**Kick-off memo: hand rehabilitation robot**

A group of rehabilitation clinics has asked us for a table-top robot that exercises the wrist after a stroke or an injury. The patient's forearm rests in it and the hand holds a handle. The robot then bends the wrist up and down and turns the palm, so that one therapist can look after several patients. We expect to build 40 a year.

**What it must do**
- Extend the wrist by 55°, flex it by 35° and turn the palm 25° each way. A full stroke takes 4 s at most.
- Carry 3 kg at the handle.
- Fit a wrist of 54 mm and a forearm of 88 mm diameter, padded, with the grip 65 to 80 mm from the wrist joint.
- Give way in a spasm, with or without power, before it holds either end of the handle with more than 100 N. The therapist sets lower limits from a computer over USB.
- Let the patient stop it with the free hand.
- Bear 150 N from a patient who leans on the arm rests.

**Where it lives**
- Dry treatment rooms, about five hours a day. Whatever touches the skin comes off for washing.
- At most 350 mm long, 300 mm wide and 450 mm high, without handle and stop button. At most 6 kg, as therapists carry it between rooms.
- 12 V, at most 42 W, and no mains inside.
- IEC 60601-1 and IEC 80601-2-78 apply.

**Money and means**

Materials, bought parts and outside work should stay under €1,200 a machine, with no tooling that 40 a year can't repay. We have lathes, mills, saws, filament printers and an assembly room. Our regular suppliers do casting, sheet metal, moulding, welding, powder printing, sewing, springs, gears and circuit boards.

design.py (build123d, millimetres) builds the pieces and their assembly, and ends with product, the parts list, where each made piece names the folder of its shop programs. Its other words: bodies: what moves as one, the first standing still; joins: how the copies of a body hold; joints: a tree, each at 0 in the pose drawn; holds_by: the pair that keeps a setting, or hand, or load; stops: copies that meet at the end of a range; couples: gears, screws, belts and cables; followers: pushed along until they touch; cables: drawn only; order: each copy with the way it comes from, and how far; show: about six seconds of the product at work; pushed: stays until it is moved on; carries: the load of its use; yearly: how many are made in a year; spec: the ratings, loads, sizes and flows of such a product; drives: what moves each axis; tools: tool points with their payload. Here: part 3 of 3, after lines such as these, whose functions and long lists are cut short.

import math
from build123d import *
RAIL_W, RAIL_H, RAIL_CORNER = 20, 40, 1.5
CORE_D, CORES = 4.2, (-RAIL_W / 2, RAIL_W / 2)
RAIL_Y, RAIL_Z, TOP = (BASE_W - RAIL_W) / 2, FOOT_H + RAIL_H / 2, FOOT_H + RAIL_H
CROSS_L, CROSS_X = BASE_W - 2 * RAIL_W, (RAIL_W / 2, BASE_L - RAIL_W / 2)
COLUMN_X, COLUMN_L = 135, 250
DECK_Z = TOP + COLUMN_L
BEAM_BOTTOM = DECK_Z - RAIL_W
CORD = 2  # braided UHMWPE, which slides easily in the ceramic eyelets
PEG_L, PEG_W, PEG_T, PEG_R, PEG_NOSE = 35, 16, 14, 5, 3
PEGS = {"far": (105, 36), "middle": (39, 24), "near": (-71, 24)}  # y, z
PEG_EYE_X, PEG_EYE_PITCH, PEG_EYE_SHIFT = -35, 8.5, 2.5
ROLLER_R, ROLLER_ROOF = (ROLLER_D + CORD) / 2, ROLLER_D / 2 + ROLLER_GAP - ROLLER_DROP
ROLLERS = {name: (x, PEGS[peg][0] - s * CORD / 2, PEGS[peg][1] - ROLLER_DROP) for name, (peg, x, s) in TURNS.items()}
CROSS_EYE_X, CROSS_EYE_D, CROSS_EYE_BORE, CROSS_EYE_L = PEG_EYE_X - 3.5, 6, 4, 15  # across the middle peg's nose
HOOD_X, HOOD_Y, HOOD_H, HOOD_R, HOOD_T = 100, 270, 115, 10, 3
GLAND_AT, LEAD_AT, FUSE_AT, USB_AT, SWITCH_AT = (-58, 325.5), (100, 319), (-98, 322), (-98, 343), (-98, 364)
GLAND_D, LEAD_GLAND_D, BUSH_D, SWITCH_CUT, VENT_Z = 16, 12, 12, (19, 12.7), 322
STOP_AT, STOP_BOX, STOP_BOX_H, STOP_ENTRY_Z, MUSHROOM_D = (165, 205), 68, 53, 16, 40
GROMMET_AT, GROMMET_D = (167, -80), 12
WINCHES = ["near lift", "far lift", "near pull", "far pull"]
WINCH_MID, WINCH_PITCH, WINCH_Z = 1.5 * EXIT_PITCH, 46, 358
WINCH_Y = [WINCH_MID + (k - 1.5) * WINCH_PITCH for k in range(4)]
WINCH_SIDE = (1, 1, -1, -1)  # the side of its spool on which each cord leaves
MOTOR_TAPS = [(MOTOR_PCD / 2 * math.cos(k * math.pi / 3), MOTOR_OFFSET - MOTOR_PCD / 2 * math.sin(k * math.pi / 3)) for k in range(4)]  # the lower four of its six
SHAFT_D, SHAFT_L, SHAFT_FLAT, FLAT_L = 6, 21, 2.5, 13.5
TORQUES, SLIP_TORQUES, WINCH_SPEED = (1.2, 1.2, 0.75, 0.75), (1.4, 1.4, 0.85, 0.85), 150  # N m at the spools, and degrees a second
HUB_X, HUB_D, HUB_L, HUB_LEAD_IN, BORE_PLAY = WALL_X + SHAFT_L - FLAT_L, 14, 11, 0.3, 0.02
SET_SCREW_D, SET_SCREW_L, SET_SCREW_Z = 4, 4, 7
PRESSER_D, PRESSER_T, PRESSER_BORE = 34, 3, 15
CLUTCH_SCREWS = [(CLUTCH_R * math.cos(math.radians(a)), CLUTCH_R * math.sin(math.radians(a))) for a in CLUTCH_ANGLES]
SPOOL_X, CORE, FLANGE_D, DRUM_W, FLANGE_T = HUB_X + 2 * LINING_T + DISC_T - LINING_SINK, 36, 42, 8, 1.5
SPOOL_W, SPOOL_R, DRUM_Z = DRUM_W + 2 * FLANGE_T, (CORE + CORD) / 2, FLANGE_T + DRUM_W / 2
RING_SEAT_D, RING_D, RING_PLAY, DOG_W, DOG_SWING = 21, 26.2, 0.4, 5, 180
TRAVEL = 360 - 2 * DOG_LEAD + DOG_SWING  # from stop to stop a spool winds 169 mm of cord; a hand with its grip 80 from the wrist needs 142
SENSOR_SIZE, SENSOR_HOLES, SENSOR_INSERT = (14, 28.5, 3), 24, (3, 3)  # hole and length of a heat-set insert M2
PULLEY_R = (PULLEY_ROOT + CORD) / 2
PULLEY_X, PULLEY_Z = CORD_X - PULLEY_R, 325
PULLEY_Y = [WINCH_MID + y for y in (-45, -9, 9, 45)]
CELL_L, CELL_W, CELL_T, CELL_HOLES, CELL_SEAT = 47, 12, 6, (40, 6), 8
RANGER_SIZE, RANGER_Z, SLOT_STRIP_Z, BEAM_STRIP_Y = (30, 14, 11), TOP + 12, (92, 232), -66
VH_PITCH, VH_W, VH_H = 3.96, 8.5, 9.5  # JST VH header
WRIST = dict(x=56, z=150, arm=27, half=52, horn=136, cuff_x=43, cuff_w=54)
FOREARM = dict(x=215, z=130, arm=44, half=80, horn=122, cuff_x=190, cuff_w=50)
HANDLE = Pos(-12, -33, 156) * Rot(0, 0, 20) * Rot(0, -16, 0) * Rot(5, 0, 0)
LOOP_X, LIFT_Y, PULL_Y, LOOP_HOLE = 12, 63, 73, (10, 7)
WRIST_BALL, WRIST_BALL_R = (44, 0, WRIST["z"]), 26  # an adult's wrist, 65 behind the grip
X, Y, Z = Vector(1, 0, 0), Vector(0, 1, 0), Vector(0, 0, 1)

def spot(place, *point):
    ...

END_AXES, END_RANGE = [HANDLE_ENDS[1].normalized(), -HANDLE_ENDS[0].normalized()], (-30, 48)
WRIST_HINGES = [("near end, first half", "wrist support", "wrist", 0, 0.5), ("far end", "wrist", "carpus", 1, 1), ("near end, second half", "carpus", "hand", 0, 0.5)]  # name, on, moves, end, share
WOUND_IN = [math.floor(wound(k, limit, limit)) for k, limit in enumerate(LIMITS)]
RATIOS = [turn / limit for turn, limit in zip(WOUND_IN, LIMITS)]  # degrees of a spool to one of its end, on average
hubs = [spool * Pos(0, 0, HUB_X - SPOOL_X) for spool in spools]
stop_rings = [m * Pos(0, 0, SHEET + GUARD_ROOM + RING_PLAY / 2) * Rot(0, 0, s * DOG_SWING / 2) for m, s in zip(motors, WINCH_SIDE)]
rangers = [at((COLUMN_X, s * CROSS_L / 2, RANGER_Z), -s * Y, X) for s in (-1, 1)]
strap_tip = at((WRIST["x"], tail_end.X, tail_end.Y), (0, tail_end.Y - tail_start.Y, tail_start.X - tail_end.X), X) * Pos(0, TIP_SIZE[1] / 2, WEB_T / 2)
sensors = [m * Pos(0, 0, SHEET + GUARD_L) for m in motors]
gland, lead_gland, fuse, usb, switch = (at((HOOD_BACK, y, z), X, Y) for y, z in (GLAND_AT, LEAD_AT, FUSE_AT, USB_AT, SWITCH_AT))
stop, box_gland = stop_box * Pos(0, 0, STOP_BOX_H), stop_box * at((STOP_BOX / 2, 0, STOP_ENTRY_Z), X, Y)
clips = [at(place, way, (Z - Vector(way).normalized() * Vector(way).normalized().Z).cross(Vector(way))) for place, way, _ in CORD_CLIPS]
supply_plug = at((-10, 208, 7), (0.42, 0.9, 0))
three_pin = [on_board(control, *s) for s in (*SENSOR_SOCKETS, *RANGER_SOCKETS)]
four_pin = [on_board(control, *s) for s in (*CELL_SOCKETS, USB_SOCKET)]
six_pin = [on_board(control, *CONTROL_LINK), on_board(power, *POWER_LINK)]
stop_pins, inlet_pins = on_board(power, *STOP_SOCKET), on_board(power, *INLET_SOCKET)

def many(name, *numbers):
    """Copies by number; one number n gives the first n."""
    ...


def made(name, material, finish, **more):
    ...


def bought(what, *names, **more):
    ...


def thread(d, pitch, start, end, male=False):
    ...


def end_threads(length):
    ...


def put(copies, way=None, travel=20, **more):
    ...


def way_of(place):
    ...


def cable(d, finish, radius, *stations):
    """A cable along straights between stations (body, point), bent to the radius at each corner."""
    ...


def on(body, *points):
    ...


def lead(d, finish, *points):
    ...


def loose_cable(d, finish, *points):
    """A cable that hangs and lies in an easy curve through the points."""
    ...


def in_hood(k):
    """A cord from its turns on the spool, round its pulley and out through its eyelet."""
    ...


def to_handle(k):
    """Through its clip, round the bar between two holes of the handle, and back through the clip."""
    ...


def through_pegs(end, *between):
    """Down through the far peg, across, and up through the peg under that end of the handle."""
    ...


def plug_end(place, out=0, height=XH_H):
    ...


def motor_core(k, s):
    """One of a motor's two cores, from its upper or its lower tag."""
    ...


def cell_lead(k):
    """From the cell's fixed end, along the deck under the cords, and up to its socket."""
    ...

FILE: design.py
def ranger_lead(k):
    """Up its column's rear slot behind a strip, past the corner bracket, and through the deck's grommet. The far one first crosses over in the top beam's rear slot."""
    s, socket = (-1, 1)[k], plug_end(three_pin[4 + k])
    start, slot = spot(rangers[k], CORES[1], s * RANGER_SIZE[1] / 2, RANGER_SIZE[2] / 2), s * (CROSS_L / 2 + 4.4)
    column = [(start.X, y, z) for y, z in ((start.Y, start.Z + 6), (slot, SLOT_STRIP_Z[0] - 4), (slot, SLOT_STRIP_Z[1] + 4), (start.Y, SLOT_STRIP_Z[1] + 14))]
    x, y, beam_x, beam_z = GROMMET_AT[0], GROMMET_AT[1] + 1.6 * s, COLUMN_X + RAIL_H / 2 - 4.4, DECK_Z - RAIL_W / 2
    across = [(x, 92, 264), (x, 92, beam_z), (beam_x, 78, beam_z), (beam_x, BEAM_STRIP_Y - 4, beam_z), (x, y, beam_z)] if k else [(x, y, 262)]
    above = [(155, socket.Y, 320)] if k else [(158, -87, 316), (158, -87, 331)]
    return lead(2.2, "blue plastic", start, *column, *across, (x, y, 306), *above, (socket.X, socket.Y, 331), socket)


def sensor_lead(k):
    start, socket, lane = spot(sensors[k], 0, -SENSOR_SIZE[1] / 2, SENSOR_SIZE[2] - 0.5), plug_end(three_pin[k]), 339 - 2.4 * k
    above, x = plug_end(three_pin[k], 7.5 if k else 12), 155 + 3 * k
    run = [(start.X, start.Y, lane), (start.X, -9 - 3 * k, lane), (x, -21 - 3 * k, above.Z), (x, above.Y + 10, above.Z)] if k else [(start.X, start.Y, 334), (start.X - 3, -45, 334)]
    return lead(2.2, "blue plastic", start, *run, above, socket)


def stop_core(s):
    """One of the stop lead's four cores, from its gland behind the load cells to the power board."""
    z, pin, start = 306.5 + 1.7 * s, plug_end(stop_pins, 0, VH_H) + X * VH_PITCH * s, spot(lead_gland, 0.8 * s, 0, -8)
    run = [(171, start.Y + s, start.Z), (171, start.Y + s, z), (180, 91, z), (180, -78 + 1.7 * s, z), (178, -78 + 1.7 * s, 341)]
    return lead(1.6, "yellow plastic", start, *run, (pin.X + 6, -84, pin.Z - 7), pin + Y * 12, pin)


def raise_ends(near, far, seconds):
    """A step of the exercise: the pulling winches follow the lifting ones, and each cord turns its pulley and its rollers."""
    turns = {w: round(ratio * angle) for w, ratio, angle in zip(WINCHES, RATIOS, 2 * (near, far))}
    wheels = {f"{w} pulley": round(turn * SPOOL_R / PULLEY_R) for w, turn in turns.items()}
    wheels |= {f"{name} roller": round(turns[f"{name.split()[0]} pull"] * SPOOL_R / ROLLER_R) for name in ROLLERS}
    return {"move": {w: turns[w] for w in WINCHES[:2]} | wheels, "seconds": seconds}


BLACK, ALUMINIUM, STEEL_SHEET, STAINLESS = "#2b2b2d plastic", "aluminium 6063-T6", "galvanised steel DX51D", "stainless steel 304"
# The gear motor gives 2.3 N m an ampere above its idle 0.08 A: 1.2 N m at its rated 0.6 A. The pulling winches are held to 0.75 N m, as their cords run on rollers.
# After the eyelets' friction that is 54 N on a lifting cord and 24 N on a pulling cord, at up to 50 mm/s.
# Payload, hand and 5 N in each pulling cord ask 26 N of a lifting cord as drawn, 37 N in full flexion, and for a moment 47 N there with the wrist support at its front stop.
# Each load cell reads its cord's tension; the program allows for the eyelets by the way the spool turns, and gives way above the therapist's setting, which also sets the bridges' current limits.
# Behind that each clutch slips without any electronics (two faces, friction 0.35, radius 9.85; its screws are trimmed against the load cell and locked).
# So a winch hauls with 63 N (lifting) or 28 N (pulling) at most, a spasm draws out a cord at 88 N or 72 N, and no gearbox sees half of the 3.5 N m that it bears.
# The angle sensors read the spools themselves, so a slip loses no place. The controller counts their turns from the stops, which it finds at power-up with the handle empty.
GEARMOTOR = "DC gear motor 37 mm, 12 V 7 W, 200:1, 25 rpm, 1.2 N m (3.5 N m momentary)"

STOP_STATION = "emergency stop box with latching mushroom switch, 2 normally closed contacts, 24 V 6 A"
WINCH_RANGES = [[math.ceil(RATIOS[k] * END_RANGE[0]), WOUND_IN[k]] for k in (0, 1)] + [[math.ceil(turn - TRAVEL), turn] for turn in WOUND_IN[2:]]
CLUTCH_SPRINGS = many("Lift clutch spring", 6) + many("Pull clutch spring", 6)
CONTROL_SOCKETS = many("Two-pin socket", 4) + many("Three-pin socket", 6) + many("Four-pin socket", 5) + ["Six-pin socket-1"]
SLIDERS = {"wrist support": ("Wrist", 1), "forearm support": ("Forearm", 3)}

product = {
    "name": "Cord-driven hand rehabilitation robot",
    "yearly": 40,
    "pieces": {
        **made("Side rail", ALUMINIUM, "aluminium"),
        **made("Cross rail", ALUMINIUM, "aluminium", threads=end_threads(CROSS_L)),
        **made("Column", ALUMINIUM, "aluminium", threads=end_threads(COLUMN_L)),
        **made("Front cover", "PA12", BLACK),
        **made("Near cover", "PA12", BLACK),
        **made("Far cover", "PA12", BLACK),
        **made("Rear cover", "PETG", BLACK),
        **made("Column cover", "PETG", BLACK),
        **made("Hood", "PA12", "#3a3a3a plastic"),
        **made("Rear panel", "PETG", "#3a3a3a plastic"),
        **made("Deck", STEEL_SHEET, "zinc steel"),
        **made("Motor wall", STEEL_SHEET, "zinc steel"),
        **made("Cell bar", STAINLESS, "stainless steel"),
        **made("Spool", "aluminium 6061-T6", "aluminium"),
        **made("Clutch hub", "stainless steel 303", "stainless steel", threads=[thread(SET_SCREW_D, 0.7, (0, HUB_D / 2, SET_SCREW_Z), (0, SHAFT_FLAT, SET_SCREW_Z))]),
        **made("Pressure plate", STAINLESS, "stainless steel", threads=[thread(3, 0.5, (x, y, PRESSER_T), (x, y, 0)) for x, y in CLUTCH_SCREWS]),
        **made("Lift clutch spring", "spring steel", "steel"),
        **made("Pull clutch spring", "spring steel", "steel"),
        **made("Stop ring", STEEL_SHEET, "zinc steel"),
        **made("Spool guard", "PETG", BLACK),
        **made("Pulley", "acetal (POM)", "white plastic", set=True),
        **made("Pulley pin", "stainless steel 303", "stainless steel"),
        **made("Pulley fork", "PETG", BLACK),
        **made("Control board", "FR4", "green"),
        **made("Power board", "FR4", "green"),
        **made("Wrist support", "PETG", BLACK),
        **made("Forearm support", "PETG", BLACK),
        **made("Support key", "acetal (POM)", "black plastic"),
        **made("Wrist pad", "fabric", "#161618 fabric"),
        **made("Forearm pad", "fabric", "#161618 fabric"),
        **made("Wrist cuff", "foam", "black foam"),
        **made("Forearm cuff", "foam", "black foam"),
        **made("Wrist liner", "felt", "#e0c81e felt"),
        **made("Forearm liner", "felt", "#e0c81e felt"),
        **made("Wrist strap", "fabric", "#262628 fabric"),
        **made("Forearm strap", "fabric", "#262628 fabric"),
        **made("Inner wrist strap", "fabric", "#161618 fabric"),
        **made("Inner forearm strap", "fabric", "#161618 fabric"),
        **made("Hand strap", "fabric", "#161618 fabric"),
        **made("Inner hand strap", "fabric", "#161618 fabric"),
        **made("Strap tab", "fabric", "#4a4a4e fabric"),
        **made("Strap tip", "fabric", "#4a4a4e fabric"),
        **made("Handle", "PETG", BLACK),
        # Motor screws, clutch screws, set screws and frame screws go in with threadlocker
        **bought("ISO4762 M5x25", "Rail screw"),
        **bought("ISO4762 M5x45", "Column screw"),
        **bought("ISO4762 M5x16", "Support screw"),
        **bought("ISO4762 M4x8", "Bracket screw", finish="stainless steel"),
        **bought("ISO7380 M5x12", "Deck screw"),
        **bought("ISO7380 M4x16", "Support sensor screw", finish="stainless steel"),
        **bought("ISO7380 M4x12", "Front screw", finish="stainless steel"),
        **bought("ISO7380 M4x10", "Rear screw", "Cell bar screw", finish="stainless steel"),
        **bought("ISO7380 M4x8", "Foot screw", "Column cover screw", "Hood screw", "Wall screw", finish="stainless steel"),
        **bought("ISO7380 M3x6", "Motor screw", "Board screw", "Panel screw", finish="stainless steel"),
        **bought("ISO4762 M2x6", "Sensor screw"),
        **bought("ISO7380 M3x8", "Cell screw"),
        **bought("ISO7380 M3x14", "Clutch screw"),
        **bought("ISO4026 M4x4", "Set screw"),
        **bought("ISO2338 3x8", "Stop pin"),
        **bought("TAPPING 2.9x9.5", "Guard screw"),
        **bought("TAPPING 2.9x13", "Fork screw"),
        **bought("large washer ISO 7093, 5.3 x 15 x 1.2", "Support washer", material="steel", finish="zinc steel", grams=1.5),
        **bought("ISO2338 3x35", "Strap pin", finish="stainless steel"),
        **bought("ISO2338 3x40", "Handle pin", finish="stainless steel"),
        **bought("ISO2338 4x40", "Roller pin", finish="stainless steel"),  # h8, a slip fit in the bearings
        **bought("ISO2338 4x32", "Short roller pin", finish="stainless steel"),
        **bought("DIN315 M4", "Wing nut"),
        **bought("DIN6799 2.3", "E-clip"),
        **bought("CLINCH M4", "Hood nut", "Wall nut"),
        **bought("STANDOFF M3x8", "Standoff"),
        **bought("INSERT M3x4", "Insert"),
        **bought("INSERT M2x3", "Sensor insert"),
        **bought("MAGNET 5x3", "Sensor magnet"),  # magnetised across its diameter
        **bought("BEARING 688", "Spool bearing inner ring", "Spool bearing outer ring"),
        **bought("BEARING 623", "Bearing inner ring", "Bearing outer ring"),
        **bought("BEARING 684", "Roller inner ring", "Roller outer ring"),
        **bought("GLAND M16", "Gland", finish="black plastic"),
        **bought("GLAND M12", "Lead gland", finish="black plastic"),
        **bought("SWITCH rocker", "Power switch"),
        **bought("spring-ball slot nut M4 for slot 6", "Bracket nut", "Foot nut", "Front nut", "Rear nut", "Column cover nut", "Cell bar nut", "Support sensor nut",
                 material="steel", finish="zinc steel", grams=2.5, threads=[thread(4, 0.7, (0, 0, -0.6), (0, 0, -5.3))]),
        **bought("slot nut M5 for slot 6", "Support nut", material="steel", finish="zinc steel", grams=2.3, threads=[thread(5, 0.8, (0, 0, -0.6), (0, 0, -5.3))]),
        **bought("die-cast corner bracket 20 x 20 x 17", "Corner bracket", material="aluminium", finish="dark grey paint", grams=7),
        **bought("screw-on rubber foot 18 x 8", "Foot", material="rubber", finish="black rubber", grams=2),
        **bought("ceramic eyelet, bore 3", "Peg eyelet", material="ceramic", finish="black plastic", grams=0.5),
        **bought("ceramic guide tube, bore 4", "Cross eyelet", material="ceramic", finish="black plastic", grams=0.7),
        **bought("ceramic eyelet, bore 8", "Hood eyelet", material="ceramic", finish="black plastic", grams=0.7),
        **bought(GEARMOTOR, "Gearmotor", material="steel", finish="zinc steel", grams=170, threads=[thread(3, 0.5, (u, v, 0), (u, v, -6)) for u, v in MOTOR_TAPS]),
        **bought(GEARMOTOR, "Gearmotor shaft", material="steel", finish="steel", grams=6),
        **bought("absolute magnetic angle encoder AS5048A, 3.3 V, PWM output, flange mount", "Angle sensor", material="plastic", finish="black plastic", grams=2),
        **bought("single-point load cell 47 x 12 x 6, 20 kg, 1 mV/V", "Load cell", material="aluminium", finish="aluminium", grams=8,
                 threads=[thread(3, 0.5, (-CELL_HOLES[0] / 2, s * CELL_HOLES[1] / 2, 0), (-CELL_HOLES[0] / 2, s * CELL_HOLES[1] / 2, CELL_T)) for s in (-1, 1)]),
        **bought("optical distance sensor, 5 to 100 mm, 3.3 V, analogue output", "Support sensor", material="plastic", finish="black plastic", grams=4),
        **bought("friction washer 16 x 23 x 1, resin-bonded", "Clutch lining", material="phenolic laminate", finish="#5a4632 plastic", grams=0.4),
        **bought("polymer sleeve bearing 14 x 16 x 8", "Spool bush", material="PA6", finish="grey plastic", grams=0.5),
        **bought("soft cover strip for slot 6", "Slot strip", material="TPE", finish="black rubber", grams=1.2),
        **bought("split rubber grommet for a 12 mm hole", "Grommet", material="rubber", finish="black rubber", grams=0.7),
        **bought("braided UHMWPE cord 2 mm", "Cord turns", material="cord", finish="black fabric", grams=1),
        **bought("simplex cord clip 2 mm with M4 stud", "Clip body", material="stainless steel", finish="stainless steel", grams=4.5,
                 threads=[thread(4, 0.7, (0, 0, 9), (0, 0, 1), male=True)]),
        **bought("simplex cord clip 2 mm with M4 stud", "Clip plate", material="stainless steel", finish="blackened steel", grams=1.6),
        **{name: part for word, pins in (("Two", 2), ("Three", 3), ("Four", 4), ("Six", 6)) for name, part in (
            bought(f"JST XH header, {pins} pins, 3 A", f"{word}-pin socket", material="PA6", finish="white plastic", grams=0.15 * pins)
            | bought(f"JST XH plug, {pins} pins, 3 A", f"{word}-pin plug", material="PA6", finish="white plastic", grams=0.1 * pins)).items()},
        **bought("JST VH header, 2 pins, 10 A", "Inlet socket", material="PA6", finish="white plastic", grams=0.8),
        **bought("JST VH plug, 2 pins, 10 A", "Inlet plug", material="PA6", finish="white plastic", grams=0.7),
        **bought("JST VH header, 4 pins, 10 A", "Stop socket", material="PA6", finish="white plastic", grams=1.5),
        **bought("JST VH plug, 4 pins, 10 A", "Stop plug", material="PA6", finish="white plastic", grams=1.3),
        **bought(STOP_STATION, "Stop box", material="plastic", finish="#e0c81e plastic", grams=110,
                 threads=[thread(LEAD_GLAND_D, 1.5, (STOP_BOX / 2, 0, STOP_ENTRY_Z), (STOP_BOX / 2 - 6, 0, STOP_ENTRY_Z))]),
        **bought(STOP_STATION, "Stop button", material="plastic", finish="#c0281e plastic", grams=50),
        **bought("panel fuse holder with fuse 5 x 20, T4 A", "Fuse holder", material="plastic", finish="black plastic", grams=7,
                 threads=[thread(BUSH_D, 1, (0, 0, 0), (0, 0, -10), male=True)]),
        **bought("USB-C panel socket M12", "USB socket", material="plastic", finish="black plastic", grams=6,
                 threads=[thread(BUSH_D, 1, (0, 0, 0), (0, 0, -10), male=True)]),
        **bought("panel nut M12x1", "Panel nut", material="brass", finish="nickel", grams=2, threads=[thread(BUSH_D, 1, (0, 0, 0), (0, 0, 3))]),
        **bought("gland lock nut M12x1.5", "Lead gland nut", material="PA6", finish="black plastic", grams=0.8, threads=[thread(LEAD_GLAND_D, 1.5, (0, 0, 0), (0, 0, 5))]),
        **bought("gland lock nut M16x1.5", "Gland nut", material="PA6", finish="black plastic", grams=1.3, threads=[thread(GLAND_D, 1.5, (0, 0, 0), (0, 0, 5))]),
        **bought("moulded in-line DC socket 5.5 x 2.5 on its supply cable, 12 V 5 A", "Supply plug", material="PVC", finish="grey plastic", grams=14),
        **bought("jointed test arm", "Test forearm", material="foam", finish="#d9ab94 plastic", grams=900, prop=True),
        **bought("jointed test arm", "Test wrist", "Test carpus", material="foam", finish="#d9ab94 plastic", grams=25, prop=True),
        **bought("jointed test arm", "Test hand", material="foam", finish="#d9ab94 plastic", grams=300, prop=True),
    },
    "bodies": {
        "frame": ["Side rail-1"],
        **{f"{w} spool": [*(f"{p}-{k}" for p in ("Gearmotor shaft", "Clutch hub", "Set screw", "Pressure plate", "Clutch lining", "Spool", "Spool bush", "Sensor magnet", "Stop pin",
                                                 "Spool bearing inner ring", "Cord turns")),
                          f"Clutch lining-{k + 4}", *many("Clutch screw", 3 * k - 2, 3 * k), *CLUTCH_SPRINGS[3 * k - 3:3 * k]] for k, w in enumerate(WINCHES, 1)},
        **{f"{w} ring": [f"Stop ring-{k}"] for k, w in enumerate(WINCHES, 1)},
        **{f"{name} roller": [f"Roller outer ring-{k}"] for k, name in enumerate(ROLLERS, 1)},
        **{f"{w} pulley": [f"Pulley-{k}", f"Bearing outer ring-{k}"] for k, w in enumerate(WINCHES, 1)},
        **{body: [*many(f"{part} support", 2), *many(f"{part} pad", 2), f"{part} cuff-1", f"{part} liner-1", f"{part} strap-1", f"Inner {part.lower()} strap-1",
                  *(c for p in ("Support nut", "Support washer", "Support screw", "Support key", "Strap pin") for c in many(p, n, n + 1)),
                  *["Strap tip-1", "Test forearm-1"] * (part == "Wrist")]
           for body, (part, n) in SLIDERS.items()},
        "wrist": ["Test wrist-1"],
        "carpus": ["Test carpus-1"],
        "hand": ["Test hand-1", "Handle-1", *many("Handle pin", 2), "Hand strap-1", "Inner hand strap-1", "Strap tab-1", *(c for p in ("Clip body", "Clip plate", "Wing nut") for c in many(p, 4))],
    },
    "joins": [
        *([c, "Front cover-1", "glue"] for c in many("Peg eyelet", 4) + ["Cross eyelet-1"]),
        ["Near cover-1", "Side rail-1", "snap"], ["Far cover-1", "Side rail-2", "snap"],
        *([c, "Hood-1", "glue"] for c in many("Hood eyelet", 4)),
        *([c, "Hood-1", "press"] for c in many("Insert", 5)),  # melted in with a hot tip
        *([c, f"Spool guard-{k // 2 + 1}", "press"] for k, c in enumerate(many("Sensor insert", 8))),  # likewise
        *([c, "Deck-1", "press"] for c in many("Hood nut", 4) + many("Standoff", 8)),
        *([c, "Motor wall-1", "press"] for c in many("Wall nut", 3)),
        ["Power switch-1", "Rear panel-1", "snap"], ["Grommet-1", "Deck-1", "snap"], ["Slot strip-1", "Column-1", "snap"], ["Slot strip-2", "Column-2", "snap"], ["Slot strip-3", "Cross rail-3", "snap"],
        *(j for k in range(1, 5) for j in ([f"Bearing outer ring-{k}", f"Pulley-{k}", "press"], [f"Pulley-{k}", f"Bearing outer ring-{k}", "stake"],
                                           [f"Sensor magnet-{k}", f"Spool-{k}", "glue"], [f"Stop pin-{k}", f"Spool-{k}", "press"], [f"Spool bearing inner ring-{k}", f"Spool-{k}", "press"],
                                           [f"Spool bush-{k}", f"Spool-{k}", "press"], [f"Clutch lining-{k}", f"Pressure plate-{k}", "glue"], [f"Clutch lining-{k + 4}", f"Spool-{k}", "glue"],
                                           [f"Cord turns-{k}", f"Spool-{k}", "linked"], [f"E-clip-{k}", f"Pulley pin-{k}", "snap"])),
        *([c, "Control board-1", "solder"] for c in CONTROL_SOCKETS),
        *([c, "Power board-1", "solder"] for c in ("Six-pin socket-2", "Stop socket-1", "Inlet socket-1")),
        *([f"{kind} plug-{k}", f"{kind} socket-{k}", "press"] for kind, n in (("Two-pin", 4), ("Three-pin", 6), ("Four-pin", 5), ("Six-pin", 2), ("Stop", 1), ("Inlet", 1))
          for k in range(1, n + 1)),  # they hold by their contacts and a ramp in the shroud
        *(j for p, n in SLIDERS.values() for k in (1, 2) for j in (
            [f"Strap pin-{n + k - 1}", f"{p} support-{k}", "glue"], [f"{p} pad-{k}", f"{p} support-{k}", "glue"], [f"{p} cuff-1", f"{p} pad-{k}", "rests"])),
        *([f"{p} liner-1", f"{p} cuff-1", "sew"] for p, _ in SLIDERS.values()),
        *([c, "Handle-1", "glue"] for c in many("Handle pin", 2)),
        ["Strap tab-1", "Hand strap-1", "sew"], ["Strap tip-1", "Wrist strap-1", "sew"],
    ],
    "joints": [
        *({"name": w, "type": "hinge", "on": "frame", "moves": f"{w} spool", "at": [SPOOL_X, y, WINCH_Z], "axis": [s, 0, 0], "range": turns}
          for w, y, s, turns in zip(WINCHES, WINCH_Y, WINCH_SIDE, WINCH_RANGES)),
        *({"name": f"{w} pulley", "type": "hinge", "on": "frame", "moves": f"{w} pulley", "at": [PULLEY_X, y, PULLEY_Z], "axis": [0, -1, 0]} for w, y in zip(WINCHES, PULLEY_Y)),
        *({"name": f"{w} ring", "type": "hinge", "on": "frame", "moves": f"{w} ring", "at": list(ring.position), "axis": [s, 0, 0], "range": [-DOG_SWING, 0]}
          for w, ring, s in zip(WINCHES, stop_rings, WINCH_SIDE)),
        *({"name": f"{name} roller", "type": "hinge", "on": "frame", "moves": f"{name} roller", "at": list(place), "axis": [1, 0, 0]} for name, place in ROLLERS.items()),
        {"name": "wrist support", "type": "slide", "on": "frame", "moves": "wrist support", "at": [WRIST["x"], 0, TOP], "axis": [1, 0, 0], "range": [-20, 35],
         "holds_by": ["Wrist support-1", "Side rail-1"]},
        {"name": "forearm support", "type": "slide", "on": "frame", "moves": "forearm support", "at": [FOREARM["x"], 0, TOP], "axis": [1, 0, 0], "range": [-36, 29],
         "holds_by": ["Forearm support-1", "Side rail-1"]},
        *({"name": name, "type": "hinge", "on": base, "moves": body, "at": list(WRIST_BALL), "axis": list(END_AXES[side]), "range": [share * angle for angle in END_RANGE]}
          for name, base, body, side, share in WRIST_HINGES),
    ],
    "stops": [
        *({"joint": w, "at": turn, "between": [f"Stop ring-{k}", f"Spool guard-{k}"]} for k, (w, turn) in enumerate(zip(WINCHES, WOUND_IN), 1)),
        *({"joint": f"{w} ring", "at": turn, "between": [f"Stop ring-{k}", f"Spool guard-{k}"]} for k, w in enumerate(WINCHES, 1) for turn in (-DOG_SWING, 0)),
        {"joint": "wrist support", "at": -20, "between": ["Support key-1", "Front cover-1"]}, {"joint": "wrist support", "at": 35, "between": ["Wrist support-1", "Column cover-1"]},
        {"joint": "forearm support", "at": -36, "between": ["Forearm support-1", "Column cover-1"]}, {"joint": "forearm support", "at": 29, "between": ["Support key-3", "Rear cover-1"]},
    ],
    "couples": [*({"follows": name, "drive": WINCHES[side], "ratio": share / RATIOS[side], "cable": True} for name, _, _, side, share in WRIST_HINGES),
                *({"follows": WINCHES[side + 2], "drive": name, "ratio": RATIOS[side + 2] / share, "cable": True} for name, _, _, side, share in WRIST_HINGES[1:])],
    "followers": [{"joint": f"{w} ring", "between": [f"Stop ring-{k}", f"Stop pin-{k}"], "pushed": True} for k, w in enumerate(WINCHES, 1)],
    "drives": [{"joint": w, "by": [f"Gearmotor-{k}", f"Gearmotor shaft-{k}"], "rated": rated, "peak": slip, "speed": WINCH_SPEED}
               for k, (w, rated, slip) in enumerate(zip(WINCHES, TORQUES, SLIP_TORQUES), 1)],
    "tools": [{"on": "Handle-1", "at": list(HANDLE.position), "payload_kg": 3}],
    # Rails
    #   12 V, 5 A from an external medical adapter: supply plug, outer cable (2 x 0.75 mm2), fuse T4 A, power switch, inlet of the power board.
    #   Motor rail, 12 V, 2.5 A at most: through the stop button, the relay K1 and the soft start Q3, over two pins of the link lead to the four H-bridges U1 to U4, each with its current limit.
    #   5 V, 0.5 A from the control board's converter, which the link lead feeds ahead of the stop; from it 3.3 V, 0.2 A for controller, load cells and sensors.
    # Each gear motor: two cores to J1 to J4. Each spool's angle sensor: a three-core lead to J5 to J8. Each load cell: a shielded four-core lead to J11 to J14, read by U8.
    # Support sensors: three-core leads to J15 and J16. USB socket: a four-core lead to J10.
    # Stop button: a lead of 4 x 0.5 mm2, 1 m long outside the hood, to J2 of the power board. One contact cuts the motor rail itself, the other drops K1, which holds by a contact of its own.
    #   K1 then empties the rail, so that the controller sees the stop, and it closes again only on a new rising edge of ARM.
    "cables": [
        *(cable(CORD, "black fabric", 6.2, *in_hood(k), *to_handle(k)) for k in (0, 1)),
        cable(CORD, "black fabric", ROLLER_R - 0.3, *in_hood(2), *through_pegs("near", *(Vector(CROSS_EYE_X, *PEGS["middle"]) + Y * s * PEG_W for s in (1, -1))), *to_handle(2), *on("frame", (-47, -71, 43), (-28, -71, 34))),
        cable(CORD, "black fabric", ROLLER_R - 0.3, *in_hood(3), *through_pegs("far"), *to_handle(3), *on("frame", (-29, 60, 72), (-37, 61, 59))),
        loose_cable(8, "black rubber", spot(gland, 0, 0, -9), spot(gland, 0, 0, 26), (235, -61, 300), (228, -78, 278), (220, -99, 262), (209, -114, 239), (186, -129, 198),
                    (162, -136, 156), (157, -138, 128), (163, -140, 73), (162, -143, 40), (128, -154, 4), (87, -168, 4), (39, -156, 4), (1, -130, 4), (-48, -69, 4), (-75, -22, 4),
                    (-81, 38, 4), (-69, 102, 4), (-46, 148, 5), spot(supply_plug, 0, 0, -15), spot(supply_plug, 0, 0, 0)),
        loose_cable(5, "black rubber", spot(lead_gland, 0, 0, -8), spot(lead_gland, 0, 0, 23), (244, 104, 300), (266, 108, 230), (274, 110, 130), (280, 104, 40), (292, 70, 3),
                    (298, -30, 3), (314, -62, 3), (330, -30, 3), (334, 80, 3), (330, 190, 3), (304, 268, 3), (258, 292, 6), spot(box_gland, 0, 0, 40),
                    spot(box_gland, 0, 0, 23), spot(box_gland, 0, 0, -22)),
        lead(1.8, "red plastic", spot(gland, -1, -1, -9), (166, -59, 324.5), spot(fuse, 5, 0, -19)),
        lead(1.8, "red plastic", spot(fuse, -5, 0, -23), (162, -109, 322), (162, -109, 348), (158, -101.5, 364), spot(switch, -3.5, 0, -17)),
        lead(1.8, "red plastic", spot(switch, 3.5, 0, -17), (151, -94.5, 364), (151, -94.5, 352.5), plug_end(inlet_pins, 0, VH_H) + Z * VH_PITCH / 2),
        lead(1.8, "black plastic", spot(gland, 1, 1, -9), (168, -57, 326.5), (151, -88, 349), plug_end(inlet_pins, 0, VH_H) - Z * VH_PITCH / 2),
        *(stop_core(s) for s in (-1.5, -0.5, 0.5, 1.5)),
        lead(3, "black plastic", spot(usb, 0, 0, -18), plug_end(four_pin[4], USB_AT[1] - plug_end(four_pin[4]).Z), plug_end(four_pin[4])),
        lead(4, "orange plastic", plug_end(six_pin[1]), (plug_end(six_pin[0]).X, plug_end(six_pin[0]).Y, plug_end(six_pin[1]).Z), plug_end(six_pin[0])),
        *(motor_core(k, s) for k in range(4) for s in (-1, 1)),
        *(cell_lead(k) for k in range(4)),
        *(ranger_lead(k) for k in (0, 1)),
        *(sensor_lead(k) for k in range(4)),
    ],
    "order": [
        put("Side rail-1"), put(many("Cross rail", 2), Y), put(many("Rail screw", 4), -Y, 40), put(many("Front nut", 4) + many("Rear nut", 4), Y, 210),
        put("Side rail-2", Y), put(many("Rail screw", 5, 8), Y, 40),
        put(many("Foot nut", 2) + many("Support nut", 2), -X, 70), put(many("Foot nut", 3, 4) + many("Support nut", 3, 4), X, 70),
        put(many("Column", 2), Z), put(many("Column screw", 4), -Z, 60), put(many("Foot", 4), -Z), put(many("Foot screw", 4), -Z),
        put(many("Support sensor nut", 4), Z, 250), put(many("Column cover nut", 4) + many("Bracket nut", 5, 8), Z, 200),
        {"group": "beam", "steps": [put("Cross rail-3"), put(many("Bracket nut", 2), -Y, 30), put(many("Bracket nut", 3, 4), Y, 30), put(many("Cell bar nut", 6), Y, 130)]}, put("@beam", Z, 30),
        put(many("Corner bracket", 4), -Z), put(many("Bracket screw", 4), -Z), put(many("Bracket screw", 5, 6), Y), put(many("Bracket screw", 7, 8), -Y),
        put("Column cover-1", -Y, 30), put("Column cover-2", Y, 30), put(many("Column cover screw", 4), -X),
        put("Support sensor-1", Y), put(many("Support sensor screw", 2), Y), put("Slot strip-1", Y),
        put("Support sensor-2", -Y), put(many("Support sensor screw", 3, 4), -Y), put("Slot strip-2", -Y), put("Slot strip-3", X),
        {"group": "front", "steps": [put("Front cover-1"), put(many("Peg eyelet", 4), Z), put("Cross eyelet-1", -Y),
                                     *(put([f"Roller inner ring-{k}", f"Roller outer ring-{k}"], -Z) for k in range(1, 5)), put([*many("Roller pin", 2), "Short roller pin-1"], X, 45)]},
        put("@front", -X), put(many("Front screw", 4), -X),
        put("Rear cover-1", X), put(many("Rear screw", 4), X),
        put("Near cover-1", -Y), put("Far cover-1", Y),
        *(step for k in range(1, 5) for step in (
            {"group": f"pulley {k}", "steps": [put(f"Pulley-{k}"), put([f"Bearing inner ring-{k}", f"Bearing outer ring-{k}"], -Y)]},
            {"group": f"guide {k}", "steps": [put(f"Pulley fork-{k}"), put(f"@pulley {k}", path=[[0, 0.75, 0], [0, 0, 25]]), put(f"Pulley pin-{k}", Y), put(f"E-clip-{k}", Z, 10)]})),
        {"group": "deck", "steps": [
            put("Deck-1"), put(many("Hood nut", 2), X, 10), put(many("Hood nut", 3, 4), -X, 10), put(many("Standoff", 4), -Z), put(many("Standoff", 5, 8), -Y),
            put("Grommet-1", Z)]},
        put("@deck", Z, 30), put(many("Deck screw", 4), Z),
        {"group": "cells", "steps": [put("Cell bar-1"), put(many("Load cell", 4), Z), put(many("Cell screw", 8), -Z),
                                     *(put(f"@guide {k}", Z) for k in range(1, 5)), put(many("Fork screw", 8), -Z)]},
        put("@cells", Z, 30), put(many("Cell bar screw", 6), Z),
        {"group": "control", "steps": [put("Control board-1"), put(CONTROL_SOCKETS, Z)]},
        put("@control", Z, 10), put(many("Board screw", 4), Z),
        {"group": "power", "steps": [put("Power board-1"), put(["Six-pin socket-2", "Stop socket-1", "Inlet socket-1"], Y)]},
        put("@power", Y, 10), put(many("Board screw", 5, 8), Y),
        *({"group": f"spool {k}", "steps": [put(f"Spool-{k}"), put([f"Sensor magnet-{k}", f"Stop pin-{k}"], X), put([f"Spool bearing inner ring-{k}", f"Spool bearing outer ring-{k}"], X),
                                            put(f"Spool bush-{k}", -X), put(f"Clutch lining-{k + 4}", -X), put(f"Cord turns-{k}", in_place="wound")]} for k in range(1, 5)),
        *({"group": f"plate {k}", "steps": [put(f"Pressure plate-{k}"), put(f"Clutch lining-{k}", X)]} for k in range(1, 5)),
        *({"group": f"guard {k}", "steps": [put(f"Spool guard-{k}"), put(many("Sensor insert", 2 * k - 1, 2 * k), X),
                                            put(f"Stop ring-{k}", -X, 30)]} for k in range(1, 5)),  # a dab of grease keeps the ring on its seat
        {"group": "winches", "steps": [
            put("Motor wall-1"), put(many("Wall nut", 3), Z, 10),
            *(put([f"Gearmotor-{k}", f"Gearmotor shaft-{k}"], -X, 30) for k in range(1, 5)), put(many("Motor screw", 16), X),
            *(step for k, hub in enumerate(hubs, 1) for step in (put(f"@plate {k}", X), put(f"Clutch hub-{k}", X), put(f"Set screw-{k}", hub.y_axis.direction, 10))),
            *(put(f"@spool {k}", X) for k in range(1, 5)), put(CLUTCH_SPRINGS, X), put(many("Clutch screw", 12), X),
            *(put(f"@guard {k}", X, 30) for k in range(1, 5)), put(many("Guard screw", 12), -X), put(many("Angle sensor", 4), X), put(many("Sensor screw", 8), X)]},
        put("@winches", Z, 50), put(many("Wall screw", 3), -Z),
        put(many("Two-pin plug", 4) + many("Three-pin plug", 6) + many("Four-pin plug", 4) + ["Six-pin plug-1"], Z, 10), put("Six-pin plug-2", Y),
        {"group": "panel", "steps": [put("Rear panel-1"), put(["Gland-1", "Lead gland-1", "Fuse holder-1", "USB socket-1", "Power switch-1"], X, 40),
                                     put(["Gland nut-1", "Lead gland nut-1", *many("Panel nut", 2)], -X, 40)]},
        put("@panel", X, 45), put(many("Hood screw", 3, 4), X), put("Four-pin plug-5", Z, 10), put(["Stop plug-1", "Inlet plug-1"], Y),
        {"group": "hood", "steps": [put("Hood-1"), put(many("Hood eyelet", 4), X, 10), put(many("Insert", 5), X, 10)]},
        # The cords are threaded through the eyelets with the hood held above, and drawn out as it sinks: they run in the 6 mm between its front wall and the motors.
        put("@hood", Z, 120), put(many("Hood screw", 2), -X), put(many("Panel screw", 5), X),
        put("Supply plug-1", Z), put(["Stop box-1", "Stop button-1"], Z), put("Lead gland-2", way_of(box_gland)),
        put(many("Support key", 4), Z), put(many("Wrist support", 2) + many("Forearm support", 2), Z), put(many("Wrist pad", 2) + many("Forearm pad", 2), Z),
        put(many("Support washer", 4), Z), put(many("Support screw", 4), Z, 30),
        {"group": "arm", "steps": [put(["Test forearm-1", "Test wrist-1", "Test carpus-1", "Test hand-1"]), put("Handle-1", -way_of(HANDLE), 60),
                                   put("Inner hand strap-1", in_place="threaded"), put("Hand strap-1", in_place="threaded"), put(many("Handle pin", 2), -HANDLE.x_axis.direction, 45),
                                   put("Strap tab-1", way_of(HANDLE))]},
        put("@arm", path=[[0, 0, 60], [-360, 0, 0]]),
        *(put([f"Wrist {layer}-1", f"Forearm {layer}-1"], in_place="wound") for layer in ("liner", "cuff")),
        put(["Inner wrist strap-1", "Inner forearm strap-1"], in_place="threaded"), put(["Wrist strap-1", "Forearm strap-1"], in_place="threaded"),
        put(many("Strap pin", 2), -X, 40), put(many("Strap pin", 3, 4), X, 40), put("Strap tip-1", way_of(strap_tip), 10),
        *(step for k, clip in enumerate(clips, 1) for step in (put([f"Clip body-{k}", f"Clip plate-{k}"], way_of(clip)), put(f"Wing nut-{k}", way_of(clip)))),
    ],
    "carries": [{"on": many("Wrist support", 2) + many("Forearm support", 2), "newtons": 150}],
    "spec": {"size": [None, None, BEAM_BOTTOM + HOOD_H], "grams": 5300, "volts": 12, "watts": 42,
             "loads": [*({"on": "Front cover-1", "newtons": 100, "way": way, "at": [PEG_EYE_X, *PEGS["far"]]} for way in ([0, 0, 1], [0, -1, 0])),
                       *({"on": "Handle-1", "newtons": newtons, "way": list(way_of(HANDLE) * up), "at": list(spot(HANDLE, 0, -y, 0))} for newtons, up, y in ((100, 1, LIFT_Y), (72, -1, PULL_Y))),
                       *({"joint": w, "newton_metres": max(SLIP_TORQUES)} for w in WINCHES)]},
    "show": [raise_ends(36, 36, 1.4), raise_ends(-24, -24, 2.1), raise_ends(16, -16, 1.4), raise_ends(-16, 16, 1.2), raise_ends(0, 0, 0.7)],
}
